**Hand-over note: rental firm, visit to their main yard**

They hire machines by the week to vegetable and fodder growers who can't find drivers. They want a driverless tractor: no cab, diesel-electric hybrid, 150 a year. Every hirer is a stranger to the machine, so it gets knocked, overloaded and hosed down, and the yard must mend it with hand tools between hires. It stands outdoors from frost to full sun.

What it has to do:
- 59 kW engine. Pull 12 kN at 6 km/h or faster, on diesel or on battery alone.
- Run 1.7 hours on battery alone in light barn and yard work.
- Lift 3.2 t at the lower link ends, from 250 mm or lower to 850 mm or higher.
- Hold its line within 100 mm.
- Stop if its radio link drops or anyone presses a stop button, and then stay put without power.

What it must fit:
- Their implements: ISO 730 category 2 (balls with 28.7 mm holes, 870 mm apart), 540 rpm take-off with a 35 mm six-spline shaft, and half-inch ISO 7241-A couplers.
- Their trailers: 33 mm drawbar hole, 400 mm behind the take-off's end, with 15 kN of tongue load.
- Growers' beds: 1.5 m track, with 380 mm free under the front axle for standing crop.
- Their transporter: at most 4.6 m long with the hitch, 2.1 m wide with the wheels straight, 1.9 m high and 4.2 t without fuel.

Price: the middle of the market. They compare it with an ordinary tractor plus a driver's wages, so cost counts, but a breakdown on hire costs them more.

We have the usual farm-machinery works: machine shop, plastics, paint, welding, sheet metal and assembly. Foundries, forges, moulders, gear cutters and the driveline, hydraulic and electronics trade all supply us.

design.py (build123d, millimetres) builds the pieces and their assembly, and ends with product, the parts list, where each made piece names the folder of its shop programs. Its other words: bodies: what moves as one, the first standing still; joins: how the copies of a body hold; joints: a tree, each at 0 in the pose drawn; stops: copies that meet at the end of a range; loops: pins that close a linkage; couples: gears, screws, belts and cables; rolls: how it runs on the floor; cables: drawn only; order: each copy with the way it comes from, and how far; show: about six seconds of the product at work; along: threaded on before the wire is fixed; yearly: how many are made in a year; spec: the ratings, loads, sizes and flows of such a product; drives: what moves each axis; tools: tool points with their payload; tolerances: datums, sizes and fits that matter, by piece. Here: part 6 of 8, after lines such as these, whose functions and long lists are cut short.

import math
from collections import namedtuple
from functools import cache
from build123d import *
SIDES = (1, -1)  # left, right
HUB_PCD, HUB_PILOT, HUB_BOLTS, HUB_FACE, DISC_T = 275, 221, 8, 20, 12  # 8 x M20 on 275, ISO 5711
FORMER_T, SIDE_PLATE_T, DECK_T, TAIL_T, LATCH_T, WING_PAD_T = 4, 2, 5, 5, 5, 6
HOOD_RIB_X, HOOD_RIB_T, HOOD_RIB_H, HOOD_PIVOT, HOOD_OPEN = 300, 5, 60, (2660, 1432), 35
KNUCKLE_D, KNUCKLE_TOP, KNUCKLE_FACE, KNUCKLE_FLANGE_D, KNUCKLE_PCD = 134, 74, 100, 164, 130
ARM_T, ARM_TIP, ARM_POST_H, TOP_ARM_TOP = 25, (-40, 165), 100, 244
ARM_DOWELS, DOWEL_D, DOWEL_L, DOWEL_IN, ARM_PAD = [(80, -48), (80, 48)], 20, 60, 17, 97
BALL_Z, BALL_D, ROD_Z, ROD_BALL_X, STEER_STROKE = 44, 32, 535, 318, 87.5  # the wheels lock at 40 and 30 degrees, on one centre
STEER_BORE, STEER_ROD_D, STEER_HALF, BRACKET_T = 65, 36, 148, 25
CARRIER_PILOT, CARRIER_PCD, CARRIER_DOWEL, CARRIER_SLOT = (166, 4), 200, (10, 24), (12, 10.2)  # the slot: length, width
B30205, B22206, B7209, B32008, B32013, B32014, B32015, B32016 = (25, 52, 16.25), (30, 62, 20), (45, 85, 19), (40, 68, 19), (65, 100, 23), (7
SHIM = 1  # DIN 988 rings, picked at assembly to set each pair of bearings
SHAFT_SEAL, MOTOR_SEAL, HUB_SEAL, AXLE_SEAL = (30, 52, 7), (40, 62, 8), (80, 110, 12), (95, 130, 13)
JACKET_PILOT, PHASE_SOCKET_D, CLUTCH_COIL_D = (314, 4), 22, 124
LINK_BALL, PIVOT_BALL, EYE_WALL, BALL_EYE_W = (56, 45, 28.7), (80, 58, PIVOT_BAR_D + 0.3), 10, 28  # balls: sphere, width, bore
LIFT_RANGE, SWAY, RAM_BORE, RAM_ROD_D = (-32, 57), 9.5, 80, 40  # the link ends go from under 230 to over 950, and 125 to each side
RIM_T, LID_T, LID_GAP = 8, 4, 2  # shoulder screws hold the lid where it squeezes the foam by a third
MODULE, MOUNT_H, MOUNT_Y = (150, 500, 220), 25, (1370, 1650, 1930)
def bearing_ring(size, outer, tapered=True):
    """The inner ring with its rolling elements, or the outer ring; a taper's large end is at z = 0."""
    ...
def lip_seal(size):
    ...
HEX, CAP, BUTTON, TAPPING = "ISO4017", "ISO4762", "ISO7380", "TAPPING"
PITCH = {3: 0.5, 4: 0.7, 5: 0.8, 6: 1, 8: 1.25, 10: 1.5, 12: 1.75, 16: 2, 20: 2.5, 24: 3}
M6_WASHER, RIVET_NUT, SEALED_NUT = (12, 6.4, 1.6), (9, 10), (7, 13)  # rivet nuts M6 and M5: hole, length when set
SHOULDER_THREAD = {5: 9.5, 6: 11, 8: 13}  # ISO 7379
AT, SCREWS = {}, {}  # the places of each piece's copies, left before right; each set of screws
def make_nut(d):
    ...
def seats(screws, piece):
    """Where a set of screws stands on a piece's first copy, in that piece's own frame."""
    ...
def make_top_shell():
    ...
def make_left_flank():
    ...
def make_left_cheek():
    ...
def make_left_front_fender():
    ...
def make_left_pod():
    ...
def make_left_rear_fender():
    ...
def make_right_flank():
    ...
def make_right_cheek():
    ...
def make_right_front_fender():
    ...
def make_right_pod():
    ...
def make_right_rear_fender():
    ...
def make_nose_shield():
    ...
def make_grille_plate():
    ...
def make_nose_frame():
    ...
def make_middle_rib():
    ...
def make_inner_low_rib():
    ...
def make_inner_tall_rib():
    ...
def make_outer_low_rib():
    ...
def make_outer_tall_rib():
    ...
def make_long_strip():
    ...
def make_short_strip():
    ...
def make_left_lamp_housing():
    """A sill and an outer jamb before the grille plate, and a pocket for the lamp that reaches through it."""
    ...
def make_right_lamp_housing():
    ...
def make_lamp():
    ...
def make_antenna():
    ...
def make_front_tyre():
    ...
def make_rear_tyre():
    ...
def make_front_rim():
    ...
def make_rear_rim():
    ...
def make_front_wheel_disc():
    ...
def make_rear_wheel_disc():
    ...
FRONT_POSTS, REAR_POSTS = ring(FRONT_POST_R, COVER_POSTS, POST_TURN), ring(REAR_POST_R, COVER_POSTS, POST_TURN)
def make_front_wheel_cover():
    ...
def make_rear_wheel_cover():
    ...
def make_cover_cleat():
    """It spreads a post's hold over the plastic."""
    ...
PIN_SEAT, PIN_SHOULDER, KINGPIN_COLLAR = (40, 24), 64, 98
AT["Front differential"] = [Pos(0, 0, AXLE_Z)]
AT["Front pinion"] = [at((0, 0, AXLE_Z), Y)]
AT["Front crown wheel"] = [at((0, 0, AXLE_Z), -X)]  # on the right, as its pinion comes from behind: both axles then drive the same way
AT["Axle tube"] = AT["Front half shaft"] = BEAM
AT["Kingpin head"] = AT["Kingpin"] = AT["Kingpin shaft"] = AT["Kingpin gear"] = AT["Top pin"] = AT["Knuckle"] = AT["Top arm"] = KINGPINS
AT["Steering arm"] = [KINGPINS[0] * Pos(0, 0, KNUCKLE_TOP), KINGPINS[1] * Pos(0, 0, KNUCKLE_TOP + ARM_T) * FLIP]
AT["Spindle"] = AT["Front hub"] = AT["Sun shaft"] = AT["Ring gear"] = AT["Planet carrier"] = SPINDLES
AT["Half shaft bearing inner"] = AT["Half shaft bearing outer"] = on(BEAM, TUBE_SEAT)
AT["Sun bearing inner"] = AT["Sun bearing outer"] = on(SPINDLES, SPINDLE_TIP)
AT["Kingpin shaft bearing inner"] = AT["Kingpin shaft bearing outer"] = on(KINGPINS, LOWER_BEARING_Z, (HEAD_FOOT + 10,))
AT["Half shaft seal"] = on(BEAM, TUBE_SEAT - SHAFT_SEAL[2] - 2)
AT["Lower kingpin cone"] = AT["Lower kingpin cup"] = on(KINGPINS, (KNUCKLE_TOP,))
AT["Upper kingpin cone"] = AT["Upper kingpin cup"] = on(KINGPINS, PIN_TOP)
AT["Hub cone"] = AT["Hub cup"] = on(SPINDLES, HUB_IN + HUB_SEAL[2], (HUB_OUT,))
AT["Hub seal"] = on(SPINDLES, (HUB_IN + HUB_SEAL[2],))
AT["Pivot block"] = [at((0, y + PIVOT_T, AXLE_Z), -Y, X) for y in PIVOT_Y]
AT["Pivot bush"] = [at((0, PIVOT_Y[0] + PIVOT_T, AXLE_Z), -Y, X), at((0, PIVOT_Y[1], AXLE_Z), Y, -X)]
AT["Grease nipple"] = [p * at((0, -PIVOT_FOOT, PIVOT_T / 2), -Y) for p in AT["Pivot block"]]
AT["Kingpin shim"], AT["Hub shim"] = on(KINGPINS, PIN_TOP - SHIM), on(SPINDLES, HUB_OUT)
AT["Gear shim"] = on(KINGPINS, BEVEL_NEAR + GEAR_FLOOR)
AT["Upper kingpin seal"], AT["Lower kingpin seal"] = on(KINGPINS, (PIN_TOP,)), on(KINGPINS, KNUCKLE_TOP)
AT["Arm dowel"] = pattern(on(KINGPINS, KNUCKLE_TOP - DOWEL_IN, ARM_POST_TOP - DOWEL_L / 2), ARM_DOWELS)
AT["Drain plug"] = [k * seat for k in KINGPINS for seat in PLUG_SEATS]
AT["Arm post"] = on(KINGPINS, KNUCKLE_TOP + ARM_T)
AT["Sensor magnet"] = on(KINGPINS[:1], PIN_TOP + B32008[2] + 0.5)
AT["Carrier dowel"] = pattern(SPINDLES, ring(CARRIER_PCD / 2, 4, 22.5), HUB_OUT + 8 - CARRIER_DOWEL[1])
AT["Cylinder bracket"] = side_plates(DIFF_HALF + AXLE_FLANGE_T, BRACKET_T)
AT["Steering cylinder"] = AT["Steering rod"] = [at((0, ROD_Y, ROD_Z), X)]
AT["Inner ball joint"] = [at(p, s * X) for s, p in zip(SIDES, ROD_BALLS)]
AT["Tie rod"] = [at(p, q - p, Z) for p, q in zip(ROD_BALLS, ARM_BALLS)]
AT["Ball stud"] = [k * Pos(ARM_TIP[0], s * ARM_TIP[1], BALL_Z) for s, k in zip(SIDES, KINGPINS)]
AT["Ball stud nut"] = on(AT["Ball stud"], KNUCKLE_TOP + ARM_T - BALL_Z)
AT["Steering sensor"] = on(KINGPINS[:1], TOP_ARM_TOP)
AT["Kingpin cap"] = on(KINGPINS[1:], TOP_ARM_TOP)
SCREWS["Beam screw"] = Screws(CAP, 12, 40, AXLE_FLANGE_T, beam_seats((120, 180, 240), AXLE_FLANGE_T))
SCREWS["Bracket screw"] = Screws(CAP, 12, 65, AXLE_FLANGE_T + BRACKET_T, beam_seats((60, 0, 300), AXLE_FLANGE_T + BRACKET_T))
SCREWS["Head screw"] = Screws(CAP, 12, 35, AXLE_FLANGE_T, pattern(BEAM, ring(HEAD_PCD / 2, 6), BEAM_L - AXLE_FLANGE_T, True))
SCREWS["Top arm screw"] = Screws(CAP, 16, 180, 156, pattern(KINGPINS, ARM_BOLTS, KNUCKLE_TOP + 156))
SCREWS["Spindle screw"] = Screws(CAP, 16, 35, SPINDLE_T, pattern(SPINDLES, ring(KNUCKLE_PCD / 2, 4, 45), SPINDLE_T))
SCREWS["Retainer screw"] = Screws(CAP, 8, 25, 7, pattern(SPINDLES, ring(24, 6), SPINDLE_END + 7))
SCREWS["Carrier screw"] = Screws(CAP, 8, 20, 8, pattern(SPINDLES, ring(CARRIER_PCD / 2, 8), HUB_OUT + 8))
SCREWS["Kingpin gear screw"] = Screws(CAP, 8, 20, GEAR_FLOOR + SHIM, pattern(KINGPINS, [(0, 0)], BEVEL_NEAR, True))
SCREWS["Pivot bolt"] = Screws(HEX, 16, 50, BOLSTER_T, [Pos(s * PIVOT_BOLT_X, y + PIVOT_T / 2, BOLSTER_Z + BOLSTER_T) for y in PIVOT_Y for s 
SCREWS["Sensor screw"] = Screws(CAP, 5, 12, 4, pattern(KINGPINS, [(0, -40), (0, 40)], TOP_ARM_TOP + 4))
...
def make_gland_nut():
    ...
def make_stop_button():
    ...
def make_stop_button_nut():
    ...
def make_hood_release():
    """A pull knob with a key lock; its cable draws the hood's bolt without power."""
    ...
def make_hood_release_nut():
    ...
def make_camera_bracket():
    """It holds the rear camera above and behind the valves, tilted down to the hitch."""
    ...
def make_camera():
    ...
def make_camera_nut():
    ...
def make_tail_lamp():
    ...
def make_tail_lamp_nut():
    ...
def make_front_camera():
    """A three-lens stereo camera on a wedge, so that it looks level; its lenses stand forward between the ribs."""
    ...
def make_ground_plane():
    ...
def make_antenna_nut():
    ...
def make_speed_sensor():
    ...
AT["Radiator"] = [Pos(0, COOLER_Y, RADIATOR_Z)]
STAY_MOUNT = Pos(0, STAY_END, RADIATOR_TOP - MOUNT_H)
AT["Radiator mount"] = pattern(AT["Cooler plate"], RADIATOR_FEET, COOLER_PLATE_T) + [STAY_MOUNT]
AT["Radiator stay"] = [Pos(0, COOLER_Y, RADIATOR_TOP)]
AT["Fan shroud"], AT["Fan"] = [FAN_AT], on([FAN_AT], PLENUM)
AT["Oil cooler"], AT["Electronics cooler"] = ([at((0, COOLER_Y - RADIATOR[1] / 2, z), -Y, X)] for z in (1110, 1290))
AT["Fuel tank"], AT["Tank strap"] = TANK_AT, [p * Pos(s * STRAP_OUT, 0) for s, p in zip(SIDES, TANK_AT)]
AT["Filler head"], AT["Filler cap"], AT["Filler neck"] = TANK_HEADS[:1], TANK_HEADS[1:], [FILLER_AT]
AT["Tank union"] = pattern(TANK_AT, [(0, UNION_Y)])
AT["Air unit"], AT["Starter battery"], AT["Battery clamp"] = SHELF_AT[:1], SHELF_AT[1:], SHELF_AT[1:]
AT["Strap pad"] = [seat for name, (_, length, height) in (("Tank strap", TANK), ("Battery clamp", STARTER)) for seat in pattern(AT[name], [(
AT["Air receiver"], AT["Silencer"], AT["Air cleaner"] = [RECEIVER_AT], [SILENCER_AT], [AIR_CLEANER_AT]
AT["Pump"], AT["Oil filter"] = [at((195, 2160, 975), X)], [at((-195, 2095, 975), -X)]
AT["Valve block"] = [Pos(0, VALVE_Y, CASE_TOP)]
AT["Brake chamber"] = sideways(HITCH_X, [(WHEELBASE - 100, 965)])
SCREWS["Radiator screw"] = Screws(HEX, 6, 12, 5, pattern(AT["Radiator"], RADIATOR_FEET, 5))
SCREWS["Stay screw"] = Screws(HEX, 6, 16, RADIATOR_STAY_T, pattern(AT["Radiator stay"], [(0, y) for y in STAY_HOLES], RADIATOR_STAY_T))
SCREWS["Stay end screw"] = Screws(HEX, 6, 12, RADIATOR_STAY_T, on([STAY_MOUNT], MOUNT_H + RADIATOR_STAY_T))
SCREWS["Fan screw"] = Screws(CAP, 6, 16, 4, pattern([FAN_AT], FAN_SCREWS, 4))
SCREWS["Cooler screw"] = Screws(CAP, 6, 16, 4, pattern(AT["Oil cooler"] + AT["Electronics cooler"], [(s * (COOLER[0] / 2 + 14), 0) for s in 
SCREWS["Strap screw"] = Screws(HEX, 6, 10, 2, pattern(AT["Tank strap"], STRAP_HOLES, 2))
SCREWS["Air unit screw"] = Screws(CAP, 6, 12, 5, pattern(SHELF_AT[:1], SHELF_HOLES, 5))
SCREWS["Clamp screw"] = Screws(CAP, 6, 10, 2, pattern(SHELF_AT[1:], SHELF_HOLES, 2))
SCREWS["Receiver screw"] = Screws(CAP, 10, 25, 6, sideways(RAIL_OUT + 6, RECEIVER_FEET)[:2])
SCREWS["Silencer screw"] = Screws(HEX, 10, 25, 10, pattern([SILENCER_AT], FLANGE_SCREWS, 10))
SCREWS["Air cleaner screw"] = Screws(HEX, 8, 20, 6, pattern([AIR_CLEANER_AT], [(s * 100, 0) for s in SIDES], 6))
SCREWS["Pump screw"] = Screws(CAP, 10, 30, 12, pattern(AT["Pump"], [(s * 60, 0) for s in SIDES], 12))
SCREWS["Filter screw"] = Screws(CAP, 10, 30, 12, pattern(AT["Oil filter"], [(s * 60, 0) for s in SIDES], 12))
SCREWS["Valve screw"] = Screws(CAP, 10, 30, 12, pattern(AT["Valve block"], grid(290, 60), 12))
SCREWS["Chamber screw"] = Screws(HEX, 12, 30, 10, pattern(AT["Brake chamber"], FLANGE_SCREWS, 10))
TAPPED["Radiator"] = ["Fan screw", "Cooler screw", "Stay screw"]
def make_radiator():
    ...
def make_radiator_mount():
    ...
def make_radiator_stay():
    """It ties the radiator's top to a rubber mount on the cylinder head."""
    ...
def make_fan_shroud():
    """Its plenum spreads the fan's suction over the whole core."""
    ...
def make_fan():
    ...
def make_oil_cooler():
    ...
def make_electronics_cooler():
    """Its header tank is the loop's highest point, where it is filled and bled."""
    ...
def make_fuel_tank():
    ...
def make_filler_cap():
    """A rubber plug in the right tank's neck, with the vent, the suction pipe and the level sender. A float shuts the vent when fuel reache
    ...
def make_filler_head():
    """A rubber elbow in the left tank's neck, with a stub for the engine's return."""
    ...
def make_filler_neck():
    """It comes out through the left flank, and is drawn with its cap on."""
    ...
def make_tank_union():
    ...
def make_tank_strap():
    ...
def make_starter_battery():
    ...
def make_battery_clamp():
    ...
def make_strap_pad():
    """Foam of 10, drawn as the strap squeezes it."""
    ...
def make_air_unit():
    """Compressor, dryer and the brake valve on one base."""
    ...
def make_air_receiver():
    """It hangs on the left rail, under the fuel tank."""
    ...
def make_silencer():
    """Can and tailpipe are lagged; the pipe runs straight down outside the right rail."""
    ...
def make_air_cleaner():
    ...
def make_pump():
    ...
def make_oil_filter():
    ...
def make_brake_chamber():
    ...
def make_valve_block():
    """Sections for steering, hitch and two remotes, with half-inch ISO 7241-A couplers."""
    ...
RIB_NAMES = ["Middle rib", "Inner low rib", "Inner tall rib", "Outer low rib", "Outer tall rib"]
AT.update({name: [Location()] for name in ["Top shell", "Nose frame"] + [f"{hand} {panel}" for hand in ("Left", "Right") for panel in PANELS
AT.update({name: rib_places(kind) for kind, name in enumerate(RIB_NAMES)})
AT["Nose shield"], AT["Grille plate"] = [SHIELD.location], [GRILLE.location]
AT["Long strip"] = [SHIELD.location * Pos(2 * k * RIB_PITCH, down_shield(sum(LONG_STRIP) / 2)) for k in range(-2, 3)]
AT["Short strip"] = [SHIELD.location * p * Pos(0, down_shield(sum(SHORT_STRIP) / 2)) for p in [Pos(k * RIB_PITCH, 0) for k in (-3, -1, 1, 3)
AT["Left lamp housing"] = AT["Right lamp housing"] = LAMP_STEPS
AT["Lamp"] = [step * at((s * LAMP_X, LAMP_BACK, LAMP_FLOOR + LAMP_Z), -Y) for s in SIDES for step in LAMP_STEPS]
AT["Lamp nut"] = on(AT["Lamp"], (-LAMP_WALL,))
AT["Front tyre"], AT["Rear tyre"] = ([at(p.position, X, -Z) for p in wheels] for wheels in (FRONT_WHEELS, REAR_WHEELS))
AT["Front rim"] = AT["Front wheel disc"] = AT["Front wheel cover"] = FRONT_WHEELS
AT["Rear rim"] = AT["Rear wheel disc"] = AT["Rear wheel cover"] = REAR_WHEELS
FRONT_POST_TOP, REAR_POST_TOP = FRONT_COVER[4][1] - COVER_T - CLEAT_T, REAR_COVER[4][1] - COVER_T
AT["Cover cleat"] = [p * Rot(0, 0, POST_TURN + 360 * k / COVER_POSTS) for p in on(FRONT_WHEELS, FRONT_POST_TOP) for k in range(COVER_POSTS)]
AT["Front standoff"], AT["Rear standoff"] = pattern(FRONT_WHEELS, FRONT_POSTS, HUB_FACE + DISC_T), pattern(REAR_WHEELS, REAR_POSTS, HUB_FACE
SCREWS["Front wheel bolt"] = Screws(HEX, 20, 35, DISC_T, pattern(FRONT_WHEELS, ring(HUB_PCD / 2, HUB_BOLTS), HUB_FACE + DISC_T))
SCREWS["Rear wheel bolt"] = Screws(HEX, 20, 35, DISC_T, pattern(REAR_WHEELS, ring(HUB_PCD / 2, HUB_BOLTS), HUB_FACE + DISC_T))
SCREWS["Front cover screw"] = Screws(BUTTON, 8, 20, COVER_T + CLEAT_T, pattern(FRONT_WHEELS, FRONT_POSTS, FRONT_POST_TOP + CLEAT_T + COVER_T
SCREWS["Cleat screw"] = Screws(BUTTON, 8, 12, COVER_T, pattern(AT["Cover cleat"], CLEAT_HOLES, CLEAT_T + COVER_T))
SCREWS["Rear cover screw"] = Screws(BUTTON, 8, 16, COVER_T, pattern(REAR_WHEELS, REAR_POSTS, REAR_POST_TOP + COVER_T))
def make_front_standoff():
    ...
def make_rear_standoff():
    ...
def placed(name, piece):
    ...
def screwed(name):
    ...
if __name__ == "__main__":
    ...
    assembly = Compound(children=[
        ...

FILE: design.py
        *placed("Steering arm", make_steering_arm()),  # Steering arm
        *placed("Spindle", make_spindle()),  # Spindle
        *placed("Front hub", make_front_hub()),  # Front hub
        *placed("Sun shaft", make_sun_shaft()),  # Sun shaft
        *placed("Ring gear", make_ring_gear()),  # Ring gear
        *placed("Planet carrier", make_planet_carrier()),  # Planet carrier
        *placed("Half shaft bearing inner", bearing_ring(B22206, False, False)),  # Half shaft bearing inner
        *placed("Half shaft bearing outer", bearing_ring(B22206, True, False)),  # Half shaft bearing outer
        *placed("Sun bearing inner", bearing_ring(B22206, False, False)),  # Sun bearing inner
        *placed("Sun bearing outer", bearing_ring(B22206, True, False)),  # Sun bearing outer
        *placed("Kingpin shaft bearing inner", bearing_ring(B30205, False)),  # Kingpin shaft bearing inner
        *placed("Kingpin shaft bearing outer", bearing_ring(B30205, True)),  # Kingpin shaft bearing outer
        *placed("Lower kingpin cone", bearing_ring(B32014, False)),  # Lower kingpin cone
        *placed("Lower kingpin cup", bearing_ring(B32014, True)),  # Lower kingpin cup
        *placed("Upper kingpin cone", bearing_ring(B32008, False)),  # Upper kingpin cone
        *placed("Upper kingpin cup", bearing_ring(B32008, True)),  # Upper kingpin cup
        *placed("Hub cone", bearing_ring(B32013, False)),  # Hub cone
        *placed("Hub cup", bearing_ring(B32013, True)),  # Hub cup
        *placed("Hub seal", lip_seal(HUB_SEAL)),  # Hub seal
        *placed("Half shaft seal", lip_seal(SHAFT_SEAL)),  # Half shaft seal
        *placed("Pivot block", make_pivot_block()),  # Pivot block
        *placed("Pivot bush", make_pivot_bush()),  # Pivot bush
        *placed("Grease nipple", make_grease_nipple()),  # Grease nipple
        *placed("Kingpin shim", make_kingpin_shim()),  # Kingpin shim
        *placed("Gear shim", make_gear_shim()),  # Gear shim
        *placed("Hub shim", make_hub_shim()),  # Hub shim
        *placed("Upper kingpin seal", make_upper_kingpin_seal()),  # Upper kingpin seal
        *placed("Lower kingpin seal", make_lower_kingpin_seal()),  # Lower kingpin seal
        *placed("Arm dowel", make_arm_dowel()),  # Arm dowel
        *placed("Carrier dowel", make_carrier_dowel()),  # Carrier dowel
        *placed("Sensor magnet", make_sensor_magnet()),  # Sensor magnet
        *placed("Drain plug", make_drain_plug()),  # Drain plug
        *placed("Cylinder bracket", make_cylinder_bracket()),  # Cylinder bracket
        *placed("Steering cylinder", make_steering_cylinder()),  # Steering cylinder
        *placed("Steering rod", make_steering_rod()),  # Steering rod
        *placed("Inner ball joint", make_inner_ball_joint()),  # Inner ball joint
        *placed("Tie rod", make_tie_rod()),  # Tie rod
        *placed("Ball stud", make_ball_stud()),  # Ball stud
        *placed("Ball stud nut", make_nut(24)),  # Ball stud nut
        *placed("Steering sensor", make_steering_sensor()),  # Steering sensor
        *placed("Kingpin cap", make_kingpin_cap()),  # Kingpin cap
        *placed("Engine", make_engine()),  # Engine
        *placed("Transaxle", make_transaxle()),  # Transaxle
        *placed("Crankshaft", make_crankshaft()),  # Crankshaft
        *placed("Clutch drum", make_clutch_drum()),  # Clutch drum
        *placed("Clutch hub", make_clutch_hub()),  # Clutch hub
        *placed("Adapter ring", make_adapter_ring()),  # Adapter ring
        *placed("Hybrid housing", make_hybrid_housing()),  # Hybrid housing
        *placed("Motor shaft", make_motor_shaft()),  # Motor shaft
        *placed("Stator jacket", make_stator_jacket()),  # Stator jacket
        *placed("Stator sleeve", make_stator_sleeve()),  # Stator sleeve
        *placed("Rear shield", make_rear_shield()),  # Rear shield
        *placed("Resolver", make_resolver()),  # Resolver
        *placed("Gearbox input", make_gearbox_input()),  # Gearbox input
        *placed("Front shield", make_front_shield()),  # Front shield
        *placed("Rotor disc", make_rotor_disc()),  # Rotor disc
        *placed("Magnet", make_magnet()),  # Magnet
        *placed("Stator plate", make_stator_plate()),  # Stator plate
        *placed("Stator tooth", make_stator_tooth()),  # Stator tooth

        *placed("Coil", make_coil()),  # Coil
        *placed("Motor bearing inner", bearing_ring(B7209, False, False)),  # Motor bearing inner
        *placed("Motor bearing outer", bearing_ring(B7209, True, False)),  # Motor bearing outer
        *placed("Motor shim", make_motor_shim()),  # Motor shim
        *placed("Motor seal", lip_seal(MOTOR_SEAL)),  # Motor seal
        *placed("Phase terminal", make_phase_terminal()),  # Phase terminal
        *placed("Phase socket", make_phase_socket()),  # Phase socket
        *placed("Coolant elbow", make_coolant_elbow()),  # Coolant elbow
        *placed("Clutch coil", make_clutch_coil()),  # Clutch coil
        *placed("Resolver rotor", make_resolver_rotor()),  # Resolver rotor
        *placed("Coolant nipple", make_coolant_nipple()),  # Coolant nipple
        *placed("Gearbox output", make_gearbox_output()),  # Gearbox output
        *placed("Layshaft", make_layshaft()),  # Layshaft
        *placed("Propeller tube", make_propeller_tube()),  # Propeller tube
        *placed("Propeller guard", make_propeller_guard()),  # Propeller guard
        *placed("Propeller sleeve", make_propeller_sleeve()),  # Propeller sleeve
        *placed("Rear differential", make_rear_differential()),  # Rear differential
        *placed("PTO shaft", make_pto_shaft()),  # PTO shaft
        *placed("Trumpet", make_trumpet()),  # Trumpet
        *placed("Half shaft", make_half_shaft()),  # Half shaft
        *placed("Final drive", make_final_drive()),  # Final drive
        *placed("Inner axle cone", bearing_ring(B32015, False)),  # Inner axle cone
        *placed("Inner axle cup", bearing_ring(B32015, True)),  # Inner axle cup
        *placed("Outer axle cone", bearing_ring(B32016, False)),  # Outer axle cone
        *placed("Outer axle cup", bearing_ring(B32016, True)),  # Outer axle cup
        *placed("Axle seal", lip_seal(AXLE_SEAL)),  # Axle seal
        *placed("Locknut", make_locknut()),  # Locknut
        *placed("Rear hub", make_rear_hub()),  # Rear hub
        *placed("Hub washer", make_hub_washer()),  # Hub washer
        *placed("Hitch plate", make_hitch_plate()),  # Hitch plate
        *placed("Rockshaft", make_rockshaft()),  # Rockshaft
        *placed("Rockshaft bush", make_rockshaft_bush()),  # Rockshaft bush
        *placed("Lift arm", make_lift_arm()),  # Lift arm
        *placed("Arm washer", make_arm_washer()),  # Arm washer
        *placed("Pivot bar", make_pivot_bar()),  # Pivot bar
        *placed("Inner spacer", make_inner_spacer()),  # Inner spacer
        *placed("Outer spacer", make_outer_spacer()),  # Outer spacer
        *placed("Lower link", make_lower_link()),  # Lower link
        *placed("Stabiliser", make_stabiliser()),  # Stabiliser
        *placed("Stabiliser rod", make_stabiliser_rod()),  # Stabiliser rod
        *placed("Stabiliser pin", make_stabiliser_pin()),  # Stabiliser pin
        *placed("Stabiliser ball", ball(PIVOT_BALL)),  # Stabiliser ball
        *placed("Stabiliser end ball", ball(LINK_BALL)),  # Stabiliser end ball
        *placed("Pivot eye", make_pivot_eye()),  # Pivot eye
        *placed("Pivot ball", ball(PIVOT_BALL)),  # Pivot ball
        *placed("Link eye", make_link_eye()),  # Link eye
        *placed("Link ball", ball(LINK_BALL)),  # Link ball
        *placed("Lift rod", make_lift_rod()),  # Lift rod
        *placed("Rod ball", ball(LINK_BALL)),  # Rod ball
        *placed("Rod pin", make_rod_pin()),  # Rod pin
        *placed("Rod shim", make_rod_shim()),  # Rod shim
        *placed("Hitch dowel", make_hitch_dowel()),  # Hitch dowel
        *placed("Lift cylinder", make_lift_cylinder()),  # Lift cylinder
        *placed("Lift ram", make_lift_ram()),  # Lift ram
        *placed("Link boss", make_link_boss()),  # Link boss
        *placed("Hitch pin", make_hitch_pin()),  # Hitch pin
        *placed("Top pin lug", make_top_pin_lug()),  # Top pin lug
        *placed("Top bracket", make_top_bracket()),  # Top bracket
        *placed("Top link", make_top_link()),  # Top link
        *placed("Top link pin", make_top_link_pin()),  # Top link pin
        *placed("Top link rest", make_top_link_rest()),  # Top link rest
        *placed("Spring pin", make_spring_pin()),  # Spring pin
        *placed("Bar pin", make_bar_pin()),  # Bar pin
        *placed("Drawbar", make_drawbar()),  # Drawbar
        *placed("PTO guard", make_pto_guard()),  # PTO guard
        *placed("Rockshaft sensor", make_rockshaft_sensor()),  # Rockshaft sensor
        *placed("Rockshaft magnet", make_rockshaft_magnet()),  # Rockshaft magnet
        *placed("Rail", make_rail()),  # Rail
        *placed("Bolster", make_bolster()),  # Bolster
        *placed("Front weight", make_front_weight()),  # Front weight
        *placed("Top weight", make_top_weight()),  # Top weight
        *placed("Cooler plate", make_cooler_plate()),  # Cooler plate
        *placed("Post", make_post()),  # Post
        *placed("Short shelf", make_short_shelf()),  # Short shelf
        *placed("Tank shelf", make_tank_shelf()),  # Tank shelf
        *placed("Left sill", make_left_sill()),  # Left sill
        *placed("Right sill", make_right_sill()),  # Right sill
        *placed("Cross tube", make_cross_tube()),  # Cross tube
        *placed("Deck tube", make_deck_tube()),  # Deck tube
        *placed("Hoop", make_hoop()),  # Hoop
        *placed("Tail hoop", make_tail_hoop()),  # Tail hoop
        *placed("Wing arm", make_wing_arm()),  # Wing arm
        *placed("Wing pad", make_wing_pad()),  # Wing pad
        *placed("Fender stay", make_fender_stay()),  # Fender stay
        *placed("Side plate", make_side_plate()),  # Side plate
        *placed("Cheek back", make_cheek_back()),  # Cheek back
        *placed("Fender back", make_fender_back()),  # Fender back
        *placed("Pod back", make_pod_back()),  # Pod back
        *placed("Back nut", make_back_nut()),  # Back nut
        *placed("Flank inset", make_flank_inset()),  # Flank inset
        *placed("Nose former", make_nose_former()),  # Nose former
        *placed("Middle former", make_middle_former()),  # Middle former
        *placed("Rear former", make_rear_former()),  # Rear former
        *placed("Tail former", make_tail_former()),  # Tail former
        *placed("Deck", make_deck()),  # Deck
        *placed("Tail panel", make_tail_panel()),  # Tail panel
        *placed("Nose stay", make_nose_stay()),  # Nose stay
        *placed("Wing washer", make_wing_washer()),  # Wing washer
        *placed("Left wing strut", make_left_wing_strut()),  # Left wing strut
        *placed("Right wing strut", make_right_wing_strut()),  # Right wing strut
        *placed("Hood rib", make_hood_rib()),  # Hood rib
        *placed("Hood batten", make_hood_batten()),  # Hood batten
        *placed("Hood bow", make_hood_bow()),  # Hood bow
        *placed("Hinge lug", make_hinge_lug()),  # Hinge lug
        *placed("Strut lug", make_strut_lug()),  # Strut lug
        *placed("Gas spring", make_gas_spring()),  # Gas spring
        *placed("Gas spring rod", make_gas_spring_rod()),  # Gas spring rod
        *placed("Strut bolt", make_strut_bolt()),  # Strut bolt
        *placed("Hinge bolt", make_hinge_bolt()),  # Hinge bolt
        *placed("Hinge nut", make_nut(8)),  # Hinge nut
        *placed("Strut nut", make_nut(6)),  # Strut nut
        *placed("Latch plate", make_latch_plate()),  # Latch plate
        *placed("Hood lock", make_hood_lock()),  # Hood lock
        *placed("Hood lock bolt", make_hood_lock_bolt()),  # Hood lock bolt
        *placed("Battery tray", make_battery_tray()),  # Battery tray
        *placed("Battery lid", make_battery_lid()),  # Battery lid
        *placed("Battery gasket", make_battery_gasket()),  # Battery gasket
        *placed("Battery rim", make_battery_rim()),  # Battery rim
        *placed("Battery rear end", make_battery_rear_end()),  # Battery rear end
        *placed("Battery bulkhead", make_battery_bulkhead()),  # Battery bulkhead
        *placed("Battery front end", make_battery_front_end()),  # Battery front end
        *placed("Battery angle", make_battery_angle()),  # Battery angle
        *placed("Battery mount", make_battery_mount()),  # Battery mount
        *placed("Battery module", make_battery_module()),  # Battery module
        *placed("Contactor", make_contactor()),  # Contactor
        *placed("Main fuse", make_main_fuse()),  # Main fuse
        *placed("Cell monitor", make_cell_monitor()),  # Cell monitor
        *placed("Service plug", make_service_plug()),  # Service plug
        *placed("Battery gland", make_battery_gland()),  # Battery gland
        *placed("Busbar", make_busbar()),  # Busbar
        *placed("Coolant union", make_coolant_union()),  # Coolant union
        *placed("Vent valve", make_vent_valve()),  # Vent valve
        *placed("Gland nut", make_gland_nut()),  # Gland nut
        *placed("Bonded seal", make_bonded_seal()),  # Bonded seal
        *placed("Lid screw", make_lid_screw()),  # Lid screw
        *placed("Inverter", make_inverter()),  # Inverter
        *placed("Converter", make_converter()),  # Converter
        *placed("Computer", make_computer()),  # Computer
        *placed("Fuse box", make_fuse_box()),  # Fuse box
        *placed("Control box", make_control_box()),  # Control box
        *placed("Navigation receiver", make_navigation_receiver()),  # Navigation receiver
        *placed("Safety relay", make_safety_relay()),  # Safety relay
        *placed("Rivet nut", make_rivet_nut()),  # Rivet nut
        *placed("Sealed nut", make_sealed_nut()),  # Sealed nut
        *placed("Board standoff", make_board_standoff()),  # Board standoff
        *placed("Control board", make_control_board()),  # Control board
        *placed("Box end", make_box_end()),  # Box end
        *placed("Grommet", make_grommet()),  # Grommet
        *placed("Edge grommet", make_edge_grommet()),  # Edge grommet
        *placed("Stop button", make_stop_button()),  # Stop button
        *placed("Stop button nut", make_stop_button_nut()),  # Stop button nut
        *placed("Hood release", make_hood_release()),  # Hood release
        *placed("Hood release nut", make_hood_release_nut()),  # Hood release nut
        *placed("Camera bracket", make_camera_bracket()),  # Camera bracket
        *placed("Camera", make_camera()),  # Camera
        *placed("Camera nut", make_camera_nut()),  # Camera nut
        *placed("Front camera", make_front_camera()),  # Front camera
        *placed("Tail lamp", make_tail_lamp()),  # Tail lamp
        *placed("Tail lamp nut", make_tail_lamp_nut()),  # Tail lamp nut
        *placed("Antenna", make_antenna()),  # Antenna
        *placed("Ground plane", make_ground_plane()),  # Ground plane
        *placed("Antenna nut", make_antenna_nut()),  # Antenna nut
        *placed("Speed sensor", make_speed_sensor()),  # Speed sensor
        *placed("Radiator", make_radiator()),  # Radiator
        *placed("Radiator mount", make_radiator_mount()),  # Radiator mount
        *placed("Radiator stay", make_radiator_stay()),  # Radiator stay
        *placed("Fan shroud", make_fan_shroud()),  # Fan shroud
        *placed("Fan", make_fan()),  # Fan
        *placed("Oil cooler", make_oil_cooler()),  # Oil cooler
        *placed("Electronics cooler", make_electronics_cooler()),  # Electronics cooler
        *placed("Fuel tank", make_fuel_tank()),  # Fuel tank
        *placed("Tank strap", make_tank_strap()),  # Tank strap
        *placed("Filler cap", make_filler_cap()),  # Filler cap
        *placed("Filler head", make_filler_head()),  # Filler head
        *placed("Filler neck", make_filler_neck()),  # Filler neck
        *placed("Tank union", make_tank_union()),  # Tank union
        *placed("Air unit", make_air_unit()),  # Air unit
        *placed("Starter battery", make_starter_battery()),  # Starter battery
        *placed("Battery clamp", make_battery_clamp()),  # Battery clamp
        *placed("Strap pad", make_strap_pad()),  # Strap pad
        *placed("Air receiver", make_air_receiver()),  # Air receiver
        *placed("Silencer", make_silencer()),  # Silencer
        *placed("Air cleaner", make_air_cleaner()),  # Air cleaner
        *placed("Pump", make_pump()),  # Pump
        *placed("Oil filter", make_oil_filter()),  # Oil filter
        *placed("Valve block", make_valve_block()),  # Valve block
        *placed("Brake chamber", make_brake_chamber()),  # Brake chamber
        *placed("Top shell", make_top_shell()),  # Top shell
        *placed("Nose frame", make_nose_frame()),  # Nose frame
        *placed("Left flank", make_left_flank()),  # Left flank
        *placed("Left cheek", make_left_cheek()),  # Left cheek
        *placed("Left front fender", make_left_front_fender()),  # Left front fender
        *placed("Left pod", make_left_pod()),  # Left pod
        *placed("Left rear fender", make_left_rear_fender()),  # Left rear fender
        *placed("Right flank", make_right_flank()),  # Right flank
        *placed("Right cheek", make_right_cheek()),  # Right cheek
        *placed("Right front fender", make_right_front_fender()),  # Right front fender
        *placed("Right pod", make_right_pod()),  # Right pod
        *placed("Right rear fender", make_right_rear_fender()),  # Right rear fender
        *placed("Middle rib", make_middle_rib()),  # Middle rib
        *placed("Inner low rib", make_inner_low_rib()),  # Inner low rib
        *placed("Inner tall rib", make_inner_tall_rib()),  # Inner tall rib
        *placed("Outer low rib", make_outer_low_rib()),  # Outer low rib
        *placed("Outer tall rib", make_outer_tall_rib()),  # Outer tall rib
        *placed("Nose shield", make_nose_shield()),  # Nose shield
        *placed("Grille plate", make_grille_plate()),  # Grille plate
        *placed("Long strip", make_long_strip()),  # Long strip
        *placed("Short strip", make_short_strip()),  # Short strip
        *placed("Left lamp housing", make_left_lamp_housing()),  # Left lamp housing
        *placed("Right lamp housing", make_right_lamp_housing()),  # Right lamp housing
        *placed("Lamp", make_lamp()),  # Lamp
        *placed("Lamp nut", make_nut(8)),  # Lamp nut
        *placed("Front tyre", make_front_tyre()),  # Front tyre
        *placed("Rear tyre", make_rear_tyre()),  # Rear tyre
        *placed("Front rim", make_front_rim()),  # Front rim
        *placed("Front wheel disc", make_front_wheel_disc()),  # Front wheel disc
        *placed("Front wheel cover", make_front_wheel_cover()),  # Front wheel cover
        *placed("Cover cleat", make_cover_cleat()),  # Cover cleat
        *placed("Rear rim", make_rear_rim()),  # Rear rim
        *placed("Rear wheel disc", make_rear_wheel_disc()),  # Rear wheel disc
        *placed("Rear wheel cover", make_rear_wheel_cover()),  # Rear wheel cover
        *placed("Front standoff", make_front_standoff()),  # Front standoff
        *placed("Rear standoff", make_rear_standoff()),  # Rear standoff
        *screwed("Beam screw"),  # Beam screw
        *screwed("Bracket screw"),  # Bracket screw
        *screwed("Head screw"),  # Head screw
        *screwed("Top arm screw"),  # Top arm screw
        *screwed("Spindle screw"),  # Spindle screw
        *screwed("Retainer screw"),  # Retainer screw
        *screwed("Carrier screw"),  # Carrier screw
        *screwed("Kingpin gear screw"),  # Kingpin gear screw
        *screwed("Pivot bolt"),  # Pivot bolt
        *screwed("Sensor screw"),  # Sensor screw
        *screwed("Rotor screw"),  # Rotor screw
        *screwed("Tie screw"),  # Tie screw
        *screwed("Motor screw"),  # Motor screw
        *screwed("Resolver screw"),  # Resolver screw
        *screwed("Adapter screw"),  # Adapter screw
        *screwed("Flywheel housing screw"),  # Flywheel housing screw
        *screwed("Gearbox screw"),  # Gearbox screw
        *screwed("Clutch screw"),  # Clutch screw
        *screwed("Coil screw"),  # Coil screw
        *screwed("Hub bolt"),  # Hub bolt
        *screwed("Trumpet bolt"),  # Trumpet bolt
        *screwed("Guard set bolt"),  # Guard set bolt
        *screwed("Engine bolt"),  # Engine bolt
        *screwed("Rail bolt"),  # Rail bolt
        *screwed("Hitch bolt"),  # Hitch bolt
        *screwed("Arm bolt"),  # Arm bolt
        *screwed("Magnet screw"),  # Magnet screw
        *screwed("Top bracket bolt"),  # Top bracket bolt
        *screwed("Drawbar bolt"),  # Drawbar bolt
        *screwed("Guard screw"),  # Guard screw
        *screwed("Hitch sensor screw"),  # Hitch sensor screw
        *screwed("Nose bolt"),  # Nose bolt
        *screwed("Weight bolt"),  # Weight bolt
        *screwed("Top weight bolt"),  # Top weight bolt
        *screwed("Post bolt"),  # Post bolt
        *screwed("Cage bolt"),  # Cage bolt
        *screwed("Side screw"),  # Side screw
        *screwed("Former screw"),  # Former screw
        *screwed("Deck screw"),  # Deck screw
        *screwed("Tail screw"),  # Tail screw
        *screwed("Wing screw"),  # Wing screw
        *screwed("Rib screw"),  # Rib screw
        *screwed("Housing screw"),  # Housing screw
        *screwed("Lock screw"),  # Lock screw
        *screwed("Module screw"),  # Module screw
        *screwed("Pole screw"),  # Pole screw
        *screwed("Mount screw"),  # Mount screw
        *screwed("Bay screw"),  # Bay screw
        *screwed("Plug screw"),  # Plug screw
        *screwed("Unit screw"),  # Unit screw
        *screwed("Tail unit screw"),  # Tail unit screw
        *screwed("Board screw"),  # Board screw
        *screwed("Box screw"),  # Box screw
        *screwed("Camera screw"),  # Camera screw
        *screwed("Camera bracket screw"),  # Camera bracket screw
        *screwed("Back screw"),  # Back screw
        *screwed("Batten screw"),  # Batten screw
        *screwed("Radiator screw"),  # Radiator screw
        *screwed("Stay screw"),  # Stay screw
        *screwed("Stay end screw"),  # Stay end screw
        *screwed("Fan screw"),  # Fan screw
        *screwed("Cooler screw"),  # Cooler screw
        *screwed("Strap screw"),  # Strap screw
        *screwed("Air unit screw"),  # Air unit screw
        *screwed("Clamp screw"),  # Clamp screw
        *screwed("Receiver screw"),  # Receiver screw
        *screwed("Silencer screw"),  # Silencer screw
        *screwed("Air cleaner screw"),  # Air cleaner screw
        *screwed("Pump screw"),  # Pump screw
        *screwed("Filter screw"),  # Filter screw
        *screwed("Valve screw"),  # Valve screw
        *screwed("Chamber screw"),  # Chamber screw
        *screwed("Front wheel bolt"),  # Front wheel bolt
        *screwed("Rear wheel bolt"),  # Rear wheel bolt
        *screwed("Front cover screw"),  # Front cover screw
        *screwed("Cleat screw"),  # Cleat screw
        *screwed("Rear cover screw"),  # Rear cover screw
    ])


# ================================================================ the product: pieces
SILVER, BLUE, BLACK, GREY, ZINC = "#c4c6c8 paint", "#1447b4 paint", "#1c1d20 paint", "#3a3d42 paint", "zinc steel"
S355, CRMO, IRON, ALU, ALU_SHEET = "structural steel S355", "alloy steel 42CrMo4", "ductile iron", "aluminium 6061-T6", "aluminium 5052-H32"

PLACES = {**AT, **{name: screws.places for name, screws in SCREWS.items()}}
PIECES = {name: {"bought": f"TAPPING {d}x{length}" if standard == TAPPING else f"{standard} M{d}x{length}"} for name, (standard, d, length, _, _) in SCREWS.items()}


def xyz(point):
    return [round(v, 4) + 0.0 for v in (point.position if isinstance(point, Location) else Vector(point))]


def thread(male, d, z0, z1, place=Location(), pitch=None):
    return {"male": male, "d": d, "pitch": pitch or PITCH[d], "from": xyz(place * Pos(0, 0, z0)), "to": xyz(place * Pos(0, 0, z1))}


def made(material, finish, *names, **more):
    PIECES.update({name: {"folder": name.lower().replace(" ", "_"), "material": material, "finish": finish, **more} for name in names})


def bought(what, finish, grams, material="steel", threads=(), **more):
    """grams gives the mass of each part of the unit, by name."""
    for name, mass in grams.items():
        holes = [thread(False, SCREWS[s].d, -SCREWS[s].grip, -SCREWS[s].length - 1.5 * PITCH[SCREWS[s].d], seat) for s in TAPPED.get(name, []) for seat in seats(s, name)]
        holes += threads.get(name, []) if isinstance(threads, dict) else threads
        PIECES[name] = {"bought": what, "finish": finish, "material": material, "grams": mass, **({"threads": holes} if holes else {}), **more}


def hands(*names):
    return [f"{hand} {name}" for name in names for hand in ("Left", "Right")]


made("ASA", SILVER, "Top shell", *hands("flank"))
made("ASA", BLUE, *hands("cheek", "pod", "lamp housing"), *RIB_NAMES, "Long strip", "Short strip")
made("ASA", BLUE, *hands("front fender"), inside=BLACK)
made("ASA", "#20252e paint", *hands("rear fender"))
made("ASA", "#111214 plastic", "Flank inset", "Front wheel cover", "Rear wheel cover", "Hood batten", "Hood bow", *FORMERS, *BACK_SCREWS)
made(S355, BLACK, "Rail", "Bolster", "Cooler plate", "Post", "Short shelf", "Tank shelf", *hands("sill", "wing strut"), "Cross tube", "Deck tube", "Hoop", "Tail hoop", "Wing arm", "Wing pad",
     "Hinge lug", "Latch plate", "Side plate", "Fender stay", "Nose frame", "Nose shield", "Grille plate", "Nose stay", "Deck", "Strut lug", "Tail panel", "Tank strap", "Battery clamp",
     "Cylinder bracket", "Steering arm", "Arm post", "Top arm", "Pivot block", "Kingpin cap", "Propeller tube", "Propeller sleeve", "Propeller guard", "Hitch plate", "Lift arm", "Lower link",
     "Front weight", "Top weight", "Radiator stay", "Camera bracket", "Link boss", "Top bracket", "Top pin lug", "Top link rest", "Drawbar", "PTO guard", "Inner spacer", "Outer spacer")
made(S355, ZINC, "Hub washer", "Arm washer", "Cover cleat")
made(S355, "steel", "Rotor disc")
made(IRON, BLACK, "Axle tube", "Kingpin head", "Knuckle", "Front hub", "Rear hub", "Trumpet", "Hybrid housing")
made(CRMO, "steel", "Kingpin", "Top pin", "Spindle", "Motor shaft", "Half shaft", "Rockshaft", "Pivot bar")
made(CRMO, ZINC, "Hitch pin", "Rod pin", "Top link pin")
made("phosphor bronze", "phosphor bronze", "Pivot bush", "Rockshaft bush")
made(ALU, "aluminium", "Adapter ring", "Stator jacket", "Front shield", "Rear shield", "Battery angle")
made(ALU_SHEET, "aluminium", "Battery tray", "Battery front end", "Battery rear end", "Battery bulkhead", "Battery rim", "Battery lid", "Hood rib", "Control box", "Box end", "Ground plane")
made("phenolic laminate", "#6b4a2b plastic", "Stator plate", "Stator sleeve")
made("sintered steel", "steel", "Stator tooth")
made("copper", "tin", "Busbar")
made("foam", "black rubber", "Battery gasket")
made("HDPE", "black plastic", "Fuel tank")
made("FR4", "green plastic", "Control board")

# Wheels and running gear
post_holes = lambda spots: [thread(False, 8, HUB_FACE, HUB_FACE + DISC_T, Pos(*spot)) for spot in spots]
for axle, what, tyre_g, rim_g, disc_g, spots in (("Front", "330/65 R22", 46000, 24000, 24000, FRONT_POSTS), ("Rear", "380/65 R34", 88000, 40000, 54000, REAR_POSTS)):
    bought(f"tractor wheel with lug tyre {what}", "#232324 rubber", {f"{axle} tyre": tyre_g}, "rubber NR")
    bought(f"tractor wheel with lug tyre {what}", "#b4b6b8 paint", {f"{axle} rim": rim_g}, inside=BLACK)
    bought(f"tractor wheel with lug tyre {what}", BLACK, {f"{axle} wheel disc": disc_g}, threads=post_holes(spots))
for name, top, grams in (("Front standoff", FRONT_POST_TOP, 150), ("Rear standoff", REAR_POST_TOP, 180)):
    height = top - HUB_FACE - DISC_T
    bought(f"hexagon standoff M8 x {height}, male-female", "blackened steel", {name: grams}, threads=[thread(True, 8, 0, -11), thread(False, 8, height, height - 16)])
bought("front differential gearbox 3.4:1, limited slip", BLACK, {"Front differential": 36000, "Front pinion": 3400, "Front crown wheel": 10500})
bought("upper mitre gearbox set 1:1 with shafts", "steel", {"Front half shaft": 3300, "Kingpin shaft": 750})
bought("hub reducer set: mitre pair and planetary 6:1", "blackened steel", {"Kingpin gear": 380, "Sun shaft": 1600, "Ring gear": 3400, "Planet carrier": 5200})
bought(f"double-rod steering cylinder {STEER_BORE}/{STEER_ROD_D} x {2 * STEER_STROKE:g}, 150 bar", BLACK, {"Steering cylinder": 5200})
bought(PIECES["Steering cylinder"]["bought"], "chrome", {"Steering rod": 4800}, threads=[thread(False, 20, s * ROD_END, s * (ROD_END - 34), pitch=1.5) for s in SIDES])
bought("tie rod with two ball joints", BLACK, {"Inner ball joint": 550, "Tie rod": 1800, "Ball stud": 620},
       threads={"Inner ball joint": [thread(True, 20, -34, -62, pitch=1.5)], "Ball stud": [thread(True, 24, KNUCKLE_TOP - BALL_Z + ARM_T - 5, KNUCKLE_TOP - BALL_Z + ARM_T + 27)]})
PIECES.update({name: {"bought": what} for name, what in (("Ball stud nut", "ISO4032 M24"), ("Lamp nut", "ISO4032 M8"), ("Hinge nut", "ISO4032 M8"), ("Strut nut", "ISO4032 M6"),
                                                        ("Wing washer", "ISO7089 M6"))})
bought(f"dowel pin ISO 8734 {DOWEL_D} x {DOWEL_L}", "steel", {"Arm dowel": 147})
bought("dowel pin ISO 8734 %d x %d" % CARRIER_DOWEL, "steel", {"Carrier dowel": 15})
bought("NdFeB ring magnet 32 x 20 x 3.5, magnetised across", "nickel", {"Sensor magnet": 13}, "NdFeB")
bought("grease nipple DIN 71412 M6", ZINC, {"Grease nipple": 3}, threads=[thread(True, 6, 0, -5.5)])
bought("screw plug DIN 906 M12 x 1.5", ZINC, {"Drain plug": 8}, threads=[thread(True, 12, 0, -10, pitch=1.5)])
for name, size, grams in (("Kingpin shim", "40 x 50", 6), ("Gear shim", "8 x 14", 1), ("Hub shim", "65 x 85", 18), ("Motor shim", "45 x 55", 6)):
    bought(f"shim ring DIN 988 {size} x {SHIM}", "steel", {name: grams})
for name, bore, grams in (("Upper kingpin seal", PIN_SHOULDER, 10), ("Lower kingpin seal", KINGPIN_COLLAR, 12)):
    bought(f"axial face seal for a {bore} mm shaft", "black rubber", {name: grams}, "rubber NBR")
BEARINGS = {"Half shaft bearing": ("spherical roller bearing 22206", 290), "Sun bearing": ("spherical roller bearing 22206", 290),
            "Kingpin shaft bearing": ("tapered roller bearing 30205", 150), "Motor bearing": ("ball bearing 7209 angular contact", 420)}
ROLLER_BEARINGS = {"Lower kingpin": ("32014", 840), "Upper kingpin": ("32008", 270), "Hub": ("32013", 620), "Inner axle": ("32015", 900), "Outer axle": ("32016", 1270)}
for name, (what, grams) in BEARINGS.items():
    bought(what, "steel", {f"{name} inner": round(0.55 * grams), f"{name} outer": round(0.45 * grams)})
for name, (number, grams) in ROLLER_BEARINGS.items():
    bought(f"tapered roller bearing {number}", "steel", {f"{name} cone": round(0.65 * grams), f"{name} cup": round(0.35 * grams)})
for name, size, grams in (("Half shaft seal", SHAFT_SEAL, 15), ("Hub seal", HUB_SEAL, 90), ("Motor seal", MOTOR_SEAL, 25), ("Axle seal", AXLE_SEAL, 130)):
    bought("shaft seal %d x %d x %d" % size, "black rubber", {name: grams}, "rubber NBR")
bought("self-locking shaft nut GUK 15, M75 x 2", "steel", {"Locknut": 300}, threads=[thread(False, 75, 0, LOCKNUT_T, pitch=2)])
PIECES["Half shaft"]["threads"] = [thread(True, 75, THREAD_START, THREAD_END, pitch=2)]

# Power
bought("diesel engine, four cylinders, 59 kW, 290 N m, SAE 3", GREY, {"Engine": 365000, "Crankshaft": 65000}, threads={"Engine": [thread(False, 6, 0, -14, STAY_MOUNT)]})
bought("damped clutch 400 N m, opened by 12 V", "steel", {"Clutch drum": 11000, "Clutch hub": 9000})
bought("stationary clutch coil 12 V 60 W", "blackened steel", {"Clutch coil": 4200})
bought("transaxle gearbox with power shuttle, five ranges, front-drive clutch, differential, planetary final drives, wet brakes and PTO, filled", GREY,
       {"Transaxle": 540000, "Gearbox input": 52000, "Layshaft": 18000, "Gearbox output": 40000, "Rear differential": 52000, "Final drive": 17000, "PTO shaft": 20000},
       threads={"Transaxle": [thread(False, 16, 0, -SENSOR_L, p, 1.5) for p in AT["Speed sensor"]]})
bought("NdFeB sector magnet N42UH, laminated at 5 mm, epoxy-coated", BLACK, {"Magnet": 120}, "NdFeB")
bought("bonded stator coil, 18 turns of flat wire, class H", "copper", {"Coil": 420}, "copper")
bought("hollow-shaft resolver", "black plastic", {"Resolver": 300, "Resolver rotor": 80})
bought("oil-tight feed-through socket 600 V 200 A, M22 x 1.5", "orange plastic", {"Phase socket": 45}, "PA6", [thread(True, PHASE_SOCKET_D, 0, -20, pitch=1.5), thread(False, 16, 0, -10, pitch=1.5)])
bought("shielded angle plug 600 V 200 A with coupling nut", "orange plastic", {"Phase terminal": 110}, "PA6", [thread(True, 16, 0, -9, pitch=1.5)])
bought("swivel hose elbow M16 x 1.5 for 13 mm hose", "brass", {"Coolant elbow": 110}, "brass", [thread(True, 16, 0, -18, pitch=1.5)])
bought("hose nipple M16 x 1.5 for 13 mm hose", "brass", {"Coolant nipple": 70}, "brass", [thread(True, 16, 0, -18, pitch=1.5)])
bought("lagged silencer with tailpipe", GREY, {"Silencer": 8500})
bought("air cleaner, 4 m3/min", "black plastic", {"Air cleaner": 3200}, "PP")
bought("radiator 45 kW, filled", "#26272a paint", {"Radiator": 24000}, "aluminium")
bought("oil cooler 8 kW", "#26272a paint", {"Oil cooler": 3800}, "aluminium")
bought("electronics cooler 8 kW with 12 V pump and header tank", "#26272a paint", {"Electronics cooler": 4800}, "aluminium")
bought("fan with brushless motor 350 V 3 kW, 1.5 m3/s", "black plastic", {"Fan shroud": 6200, "Fan": 1100}, "PA6")
bought("tank head with roll-over float vent, suction pipe and level sender", "black rubber", {"Filler cap": 320}, "rubber NBR")
bought("filler elbow for a 44 mm neck, with return stub", "black rubber", {"Filler head": 220}, "rubber NBR")
bought("filler neck 44 mm with vented cap", BLACK, {"Filler neck": 640})
bought("push-in tank union for 19 mm hose", "black rubber", {"Tank union": 20}, "rubber NBR")
bought("self-adhesive foam pad", "black rubber", {"Strap pad": 2}, "foam")
for name, what, grams in (("Radiator mount", "rubber mount 25 x 25, M6 male-female", 30), ("Battery mount", "fail-safe rubber mount 28 x 25 with steel snubber, M6 male-female", 55)):
    bought(what, "black rubber", {name: grams}, "rubber NR", [thread(True, 6, 0, -10), thread(False, 6, MOUNT_H, MOUNT_H - 10)])

# Hydraulics, air and hitch
bought("gear pump 55 L/min, 190 bar", GREY, {"Pump": 7500})
bought("return filter 80 L/min", "white paint", {"Oil filter": 2200})
bought("proportional valve block, four sections, 12 V, CAN", GREY, {"Valve block": 26000})
bought("spring brake chamber, type 16", BLACK, {"Brake chamber": 6000})
bought("air unit: compressor 12 V 300 W, dryer and brake valve", GREY, {"Air unit": 7500})

bought("air receiver 10 L, 10 bar", BLACK, {"Air receiver": 7000})
bought(f"lift cylinder {RAM_BORE}/{RAM_ROD_D}, 190 bar, with load-holding valve", BLACK, {"Lift cylinder": 12500})
bought(PIECES["Lift cylinder"]["bought"], "chrome", {"Lift ram": 5200})
bought("adjustable lift rod with fork and ball eye, category 2", BLACK, {"Lift rod": 6800, "Rod ball": 450})
bought("telescopic stabiliser with ball eyes and pin, 50 kN", BLACK, {"Stabiliser": 3900, "Stabiliser rod": 3100, "Stabiliser pin": 190, "Stabiliser ball": 980, "Stabiliser end ball": 450})
bought("weld-in ball eye, category 2, ball 56 x 45", "steel", {"Link eye": 490, "Link ball": 450})
bought("weld-in ball eye for a 50 mm pin", "steel", {"Pivot eye": 660, "Pivot ball": 980})
bought(f"dowel pin ISO 8734 {DOWEL_D} x {HITCH_DOWEL_L}", "steel", {"Hitch dowel": 98})
bought("top link, category 2", BLACK, {"Top link": 6200})
bought("spring pin ISO 8752 8 x 45", "blackened steel", {"Spring pin": 10})
bought("support washer DIN 988 28 x 40 x 2", "blackened steel", {"Rod shim": 10})
bought("spring pin ISO 8752 10 x 75", "blackened steel", {"Bar pin": 28})

# Electrics
bought("liquid-cooled lithium module 88 V 57 Ah with protection and thermistors", "#3b5f8a plastic", {"Battery module": 34000}, "aluminium",
       [thread(False, 8, MODULE[2] + POLE_H, MODULE[2] + POLE_H - 16, Pos(*spot)) for spot in POLE_SPOTS])
bought("contactor 500 V 250 A with precharge, 12 V coil", "black plastic", {"Contactor": 480}, "PA6")
bought("fuse 500 V 250 A in its holder", "white plastic", {"Main fuse": 350}, "PA6")
bought("battery management unit with insulation monitor", "black plastic", {"Cell monitor": 550}, "PA6")
bought("service plug 500 V 250 A", "orange plastic", {"Service plug": 380}, "PA6")
for name, what, finish, grams in (("Battery gland", "cable gland M25 x 1.5, shielded", "nickel", 60), ("Coolant union", "bulkhead hose union M25 x 1.5 with O-ring", "brass", 90),
                                  ("Vent valve", "battery breather and burst valve M25 x 1.5, opens at 0.1 bar", "nickel", 70)):
    bought(what, finish, {name: grams}, "brass", [thread(True, GLAND_D, 0, -10, pitch=1.5)])
bought("gland locknut M25 x 1.5", "nickel", {"Gland nut": 10}, "brass", [thread(False, GLAND_D, 0, 4, pitch=1.5)])
bought("liquid-cooled inverter 350 V 200 A with a fused 20 A outlet", "aluminium", {"Inverter": 8500}, "aluminium")
bought("DC/DC converter 350 V to 14 V 150 A with a fused 350 V outlet", "aluminium", {"Converter": 7800}, "aluminium")
bought("sealed vision computer 12 V 60 W with radio link", "black paint", {"Computer": 1700}, "aluminium")
bought("fuse and relay box 12 V 150 A", "black plastic", {"Fuse box": 900}, "PA6")
bought("RTK receiver for two antennas, 12 V 5 W", "black paint", {"Navigation receiver": 450}, "aluminium")
bought("two-channel safety relay with radio stop, 12 V", "yellow plastic", {"Safety relay": 300}, "PA6")
bought("starter battery 12 V 40 Ah, JIS B20, with a 150 A terminal fuse", "black plastic", {"Starter battery": 10500}, "PP")
bought("plug-in grommet for 6 mm cable", "black rubber", {"Grommet": 1}, "rubber EPDM")
bought(f"edge grommet strip for {DECK_T} mm plate", "black rubber", {"Edge grommet": 30}, "rubber EPDM")
bought("bonded seal M8", ZINC, {"Bonded seal": 1})
bought("closed-end rivet nut M5", "aluminium", {"Sealed nut": 1}, "aluminium", [thread(False, 5, 0, 3 - SEALED_NUT[1])])
bought("rivet nut M6 with flush head", ZINC, {"Rivet nut": 3}, threads=[thread(False, 6, 0, -RIVET_NUT[1])])
bought("slotted rivet nut M6 for plastics", ZINC, {"Back nut": 3}, threads=[thread(False, 6, 0, -RIVET_NUT[1])])
bought("hexagon standoff M3 x 8, male-female", "brass", {"Board standoff": 2}, "brass", [thread(True, 3, 0, -5), thread(False, 3, STANDOFF_H, STANDOFF_H - 6)])
bought("two-channel kingpin angle sensor 5 V", "black plastic", {"Steering sensor": 180}, "PA6")
bought("Hall ring angle sensor 5 V", "black plastic", {"Rockshaft sensor": 160}, "PA6")
bought("magnet ring on a set collar for a 70 mm shaft", "blackened steel", {"Rockshaft magnet": 420}, threads=[thread(False, 6, -2, -12, seats("Magnet screw", "Rockshaft magnet")[0])])
bought("Hall speed sensor M16 x 1.5, 12 V", "black plastic", {"Speed sensor": 60}, "PA6", [thread(True, 16, 0, -SENSOR_L, pitch=1.5)])
bought("stereo camera 12 V 6 W", "black plastic", {"Front camera": 520}, "aluminium")
bought("LED work lamp 12 V 18 W", "#5d6670 plastic", {"Lamp": 240}, "aluminium", [thread(True, 8, 0, -20)])
for name, what, finish, grams, d, pitch, length, nut in (("Camera", "wide-angle camera 12 V 3 W", "black plastic", 90, 16, 1.5, 18, 5), ("Tail lamp", "LED tail lamp 12 V 3 W", "red plastic", 80, 16, 1.5, 14, 5),
                                                         ("Hood release", "lockable pull knob with Bowden cable", "black plastic", 120, 16, 1.5, 24, 5),
                                                         ("Stop button", "stop button, two break contacts", "red plastic", 60, 22, 1, 34, 6), ("Antenna", "GNSS antenna with 5/8-11 stud", "#e8e8e6 plastic", 380, 15.88, 2.309, 24, 10)):
    bought(what, finish, {name: grams}, "PC", [thread(True, d, 0, -length, pitch=pitch)])
    bought(f"panel nut {d} x {pitch}", "nickel", {f"{name} nut": 2 * nut}, "brass", [thread(False, d, 0, nut, pitch=pitch)])
bought("gas spring 400 N", BLACK, {"Gas spring": 330, "Gas spring rod": 170})
for name, d, shoulder, size, grams in (("Strut bolt", 8, EYE_W, 6, 20), ("Hinge bolt", 10, HOOD_RIB_T + 2 * HINGE_PLAY, 8, 18), ("Lid screw", 6, LID_T + LID_GAP, 5, 6)):
    bought(f"shoulder screw ISO 7379 {d} x {shoulder:g}, M{size}", "blackened steel", {name: grams}, threads=[thread(True, size, -shoulder, -shoulder - SHOULDER_THREAD[size])])
bought("solenoid slam lock 12 V 12 W, sprung shut, with a cable release", "zinc steel", {"Hood lock": 420, "Hood lock bolt": 45})

# ---------------------------------------------------------------- what moves as one, and what holds it together
HAND = ("left", "right")


def every(*names):
    return [f"{name}-{k + 1}" for name in names for k in range(len(PLACES[name]))]


def half(i, *names):
    """The left (0) or right (1) half of the copies."""
    return [copy for name in names for copy in every(name)[i * len(PLACES[name]) // 2:(i + 1) * len(PLACES[name]) // 2]]


def place_of(copy):
    name, number = copy.rsplit("-", 1)
    return PLACES[name][int(number) - 1]


def joined(how, name, *others):
    """Each copy to the nearest copy of each other piece: the one on its own side, or the only one."""
    mine = every(name)
    return [[copy, theirs[k * len(theirs) // len(mine)], how] for theirs in map(every, others) for k, copy in enumerate(mine)]


def wheel(i, axle):
    return half(i, *(f"{axle} {part}" for part in ("tyre", "rim", "wheel disc", "wheel bolt", "standoff", "wheel cover", "cover screw")))


SPRING_PINS = dict(zip(every("Hitch pin", "Rod pin", "Top link pin"), every("Spring pin")))


def with_spring_pins(pins):
    return pins + [SPRING_PINS[pin] for pin in pins]
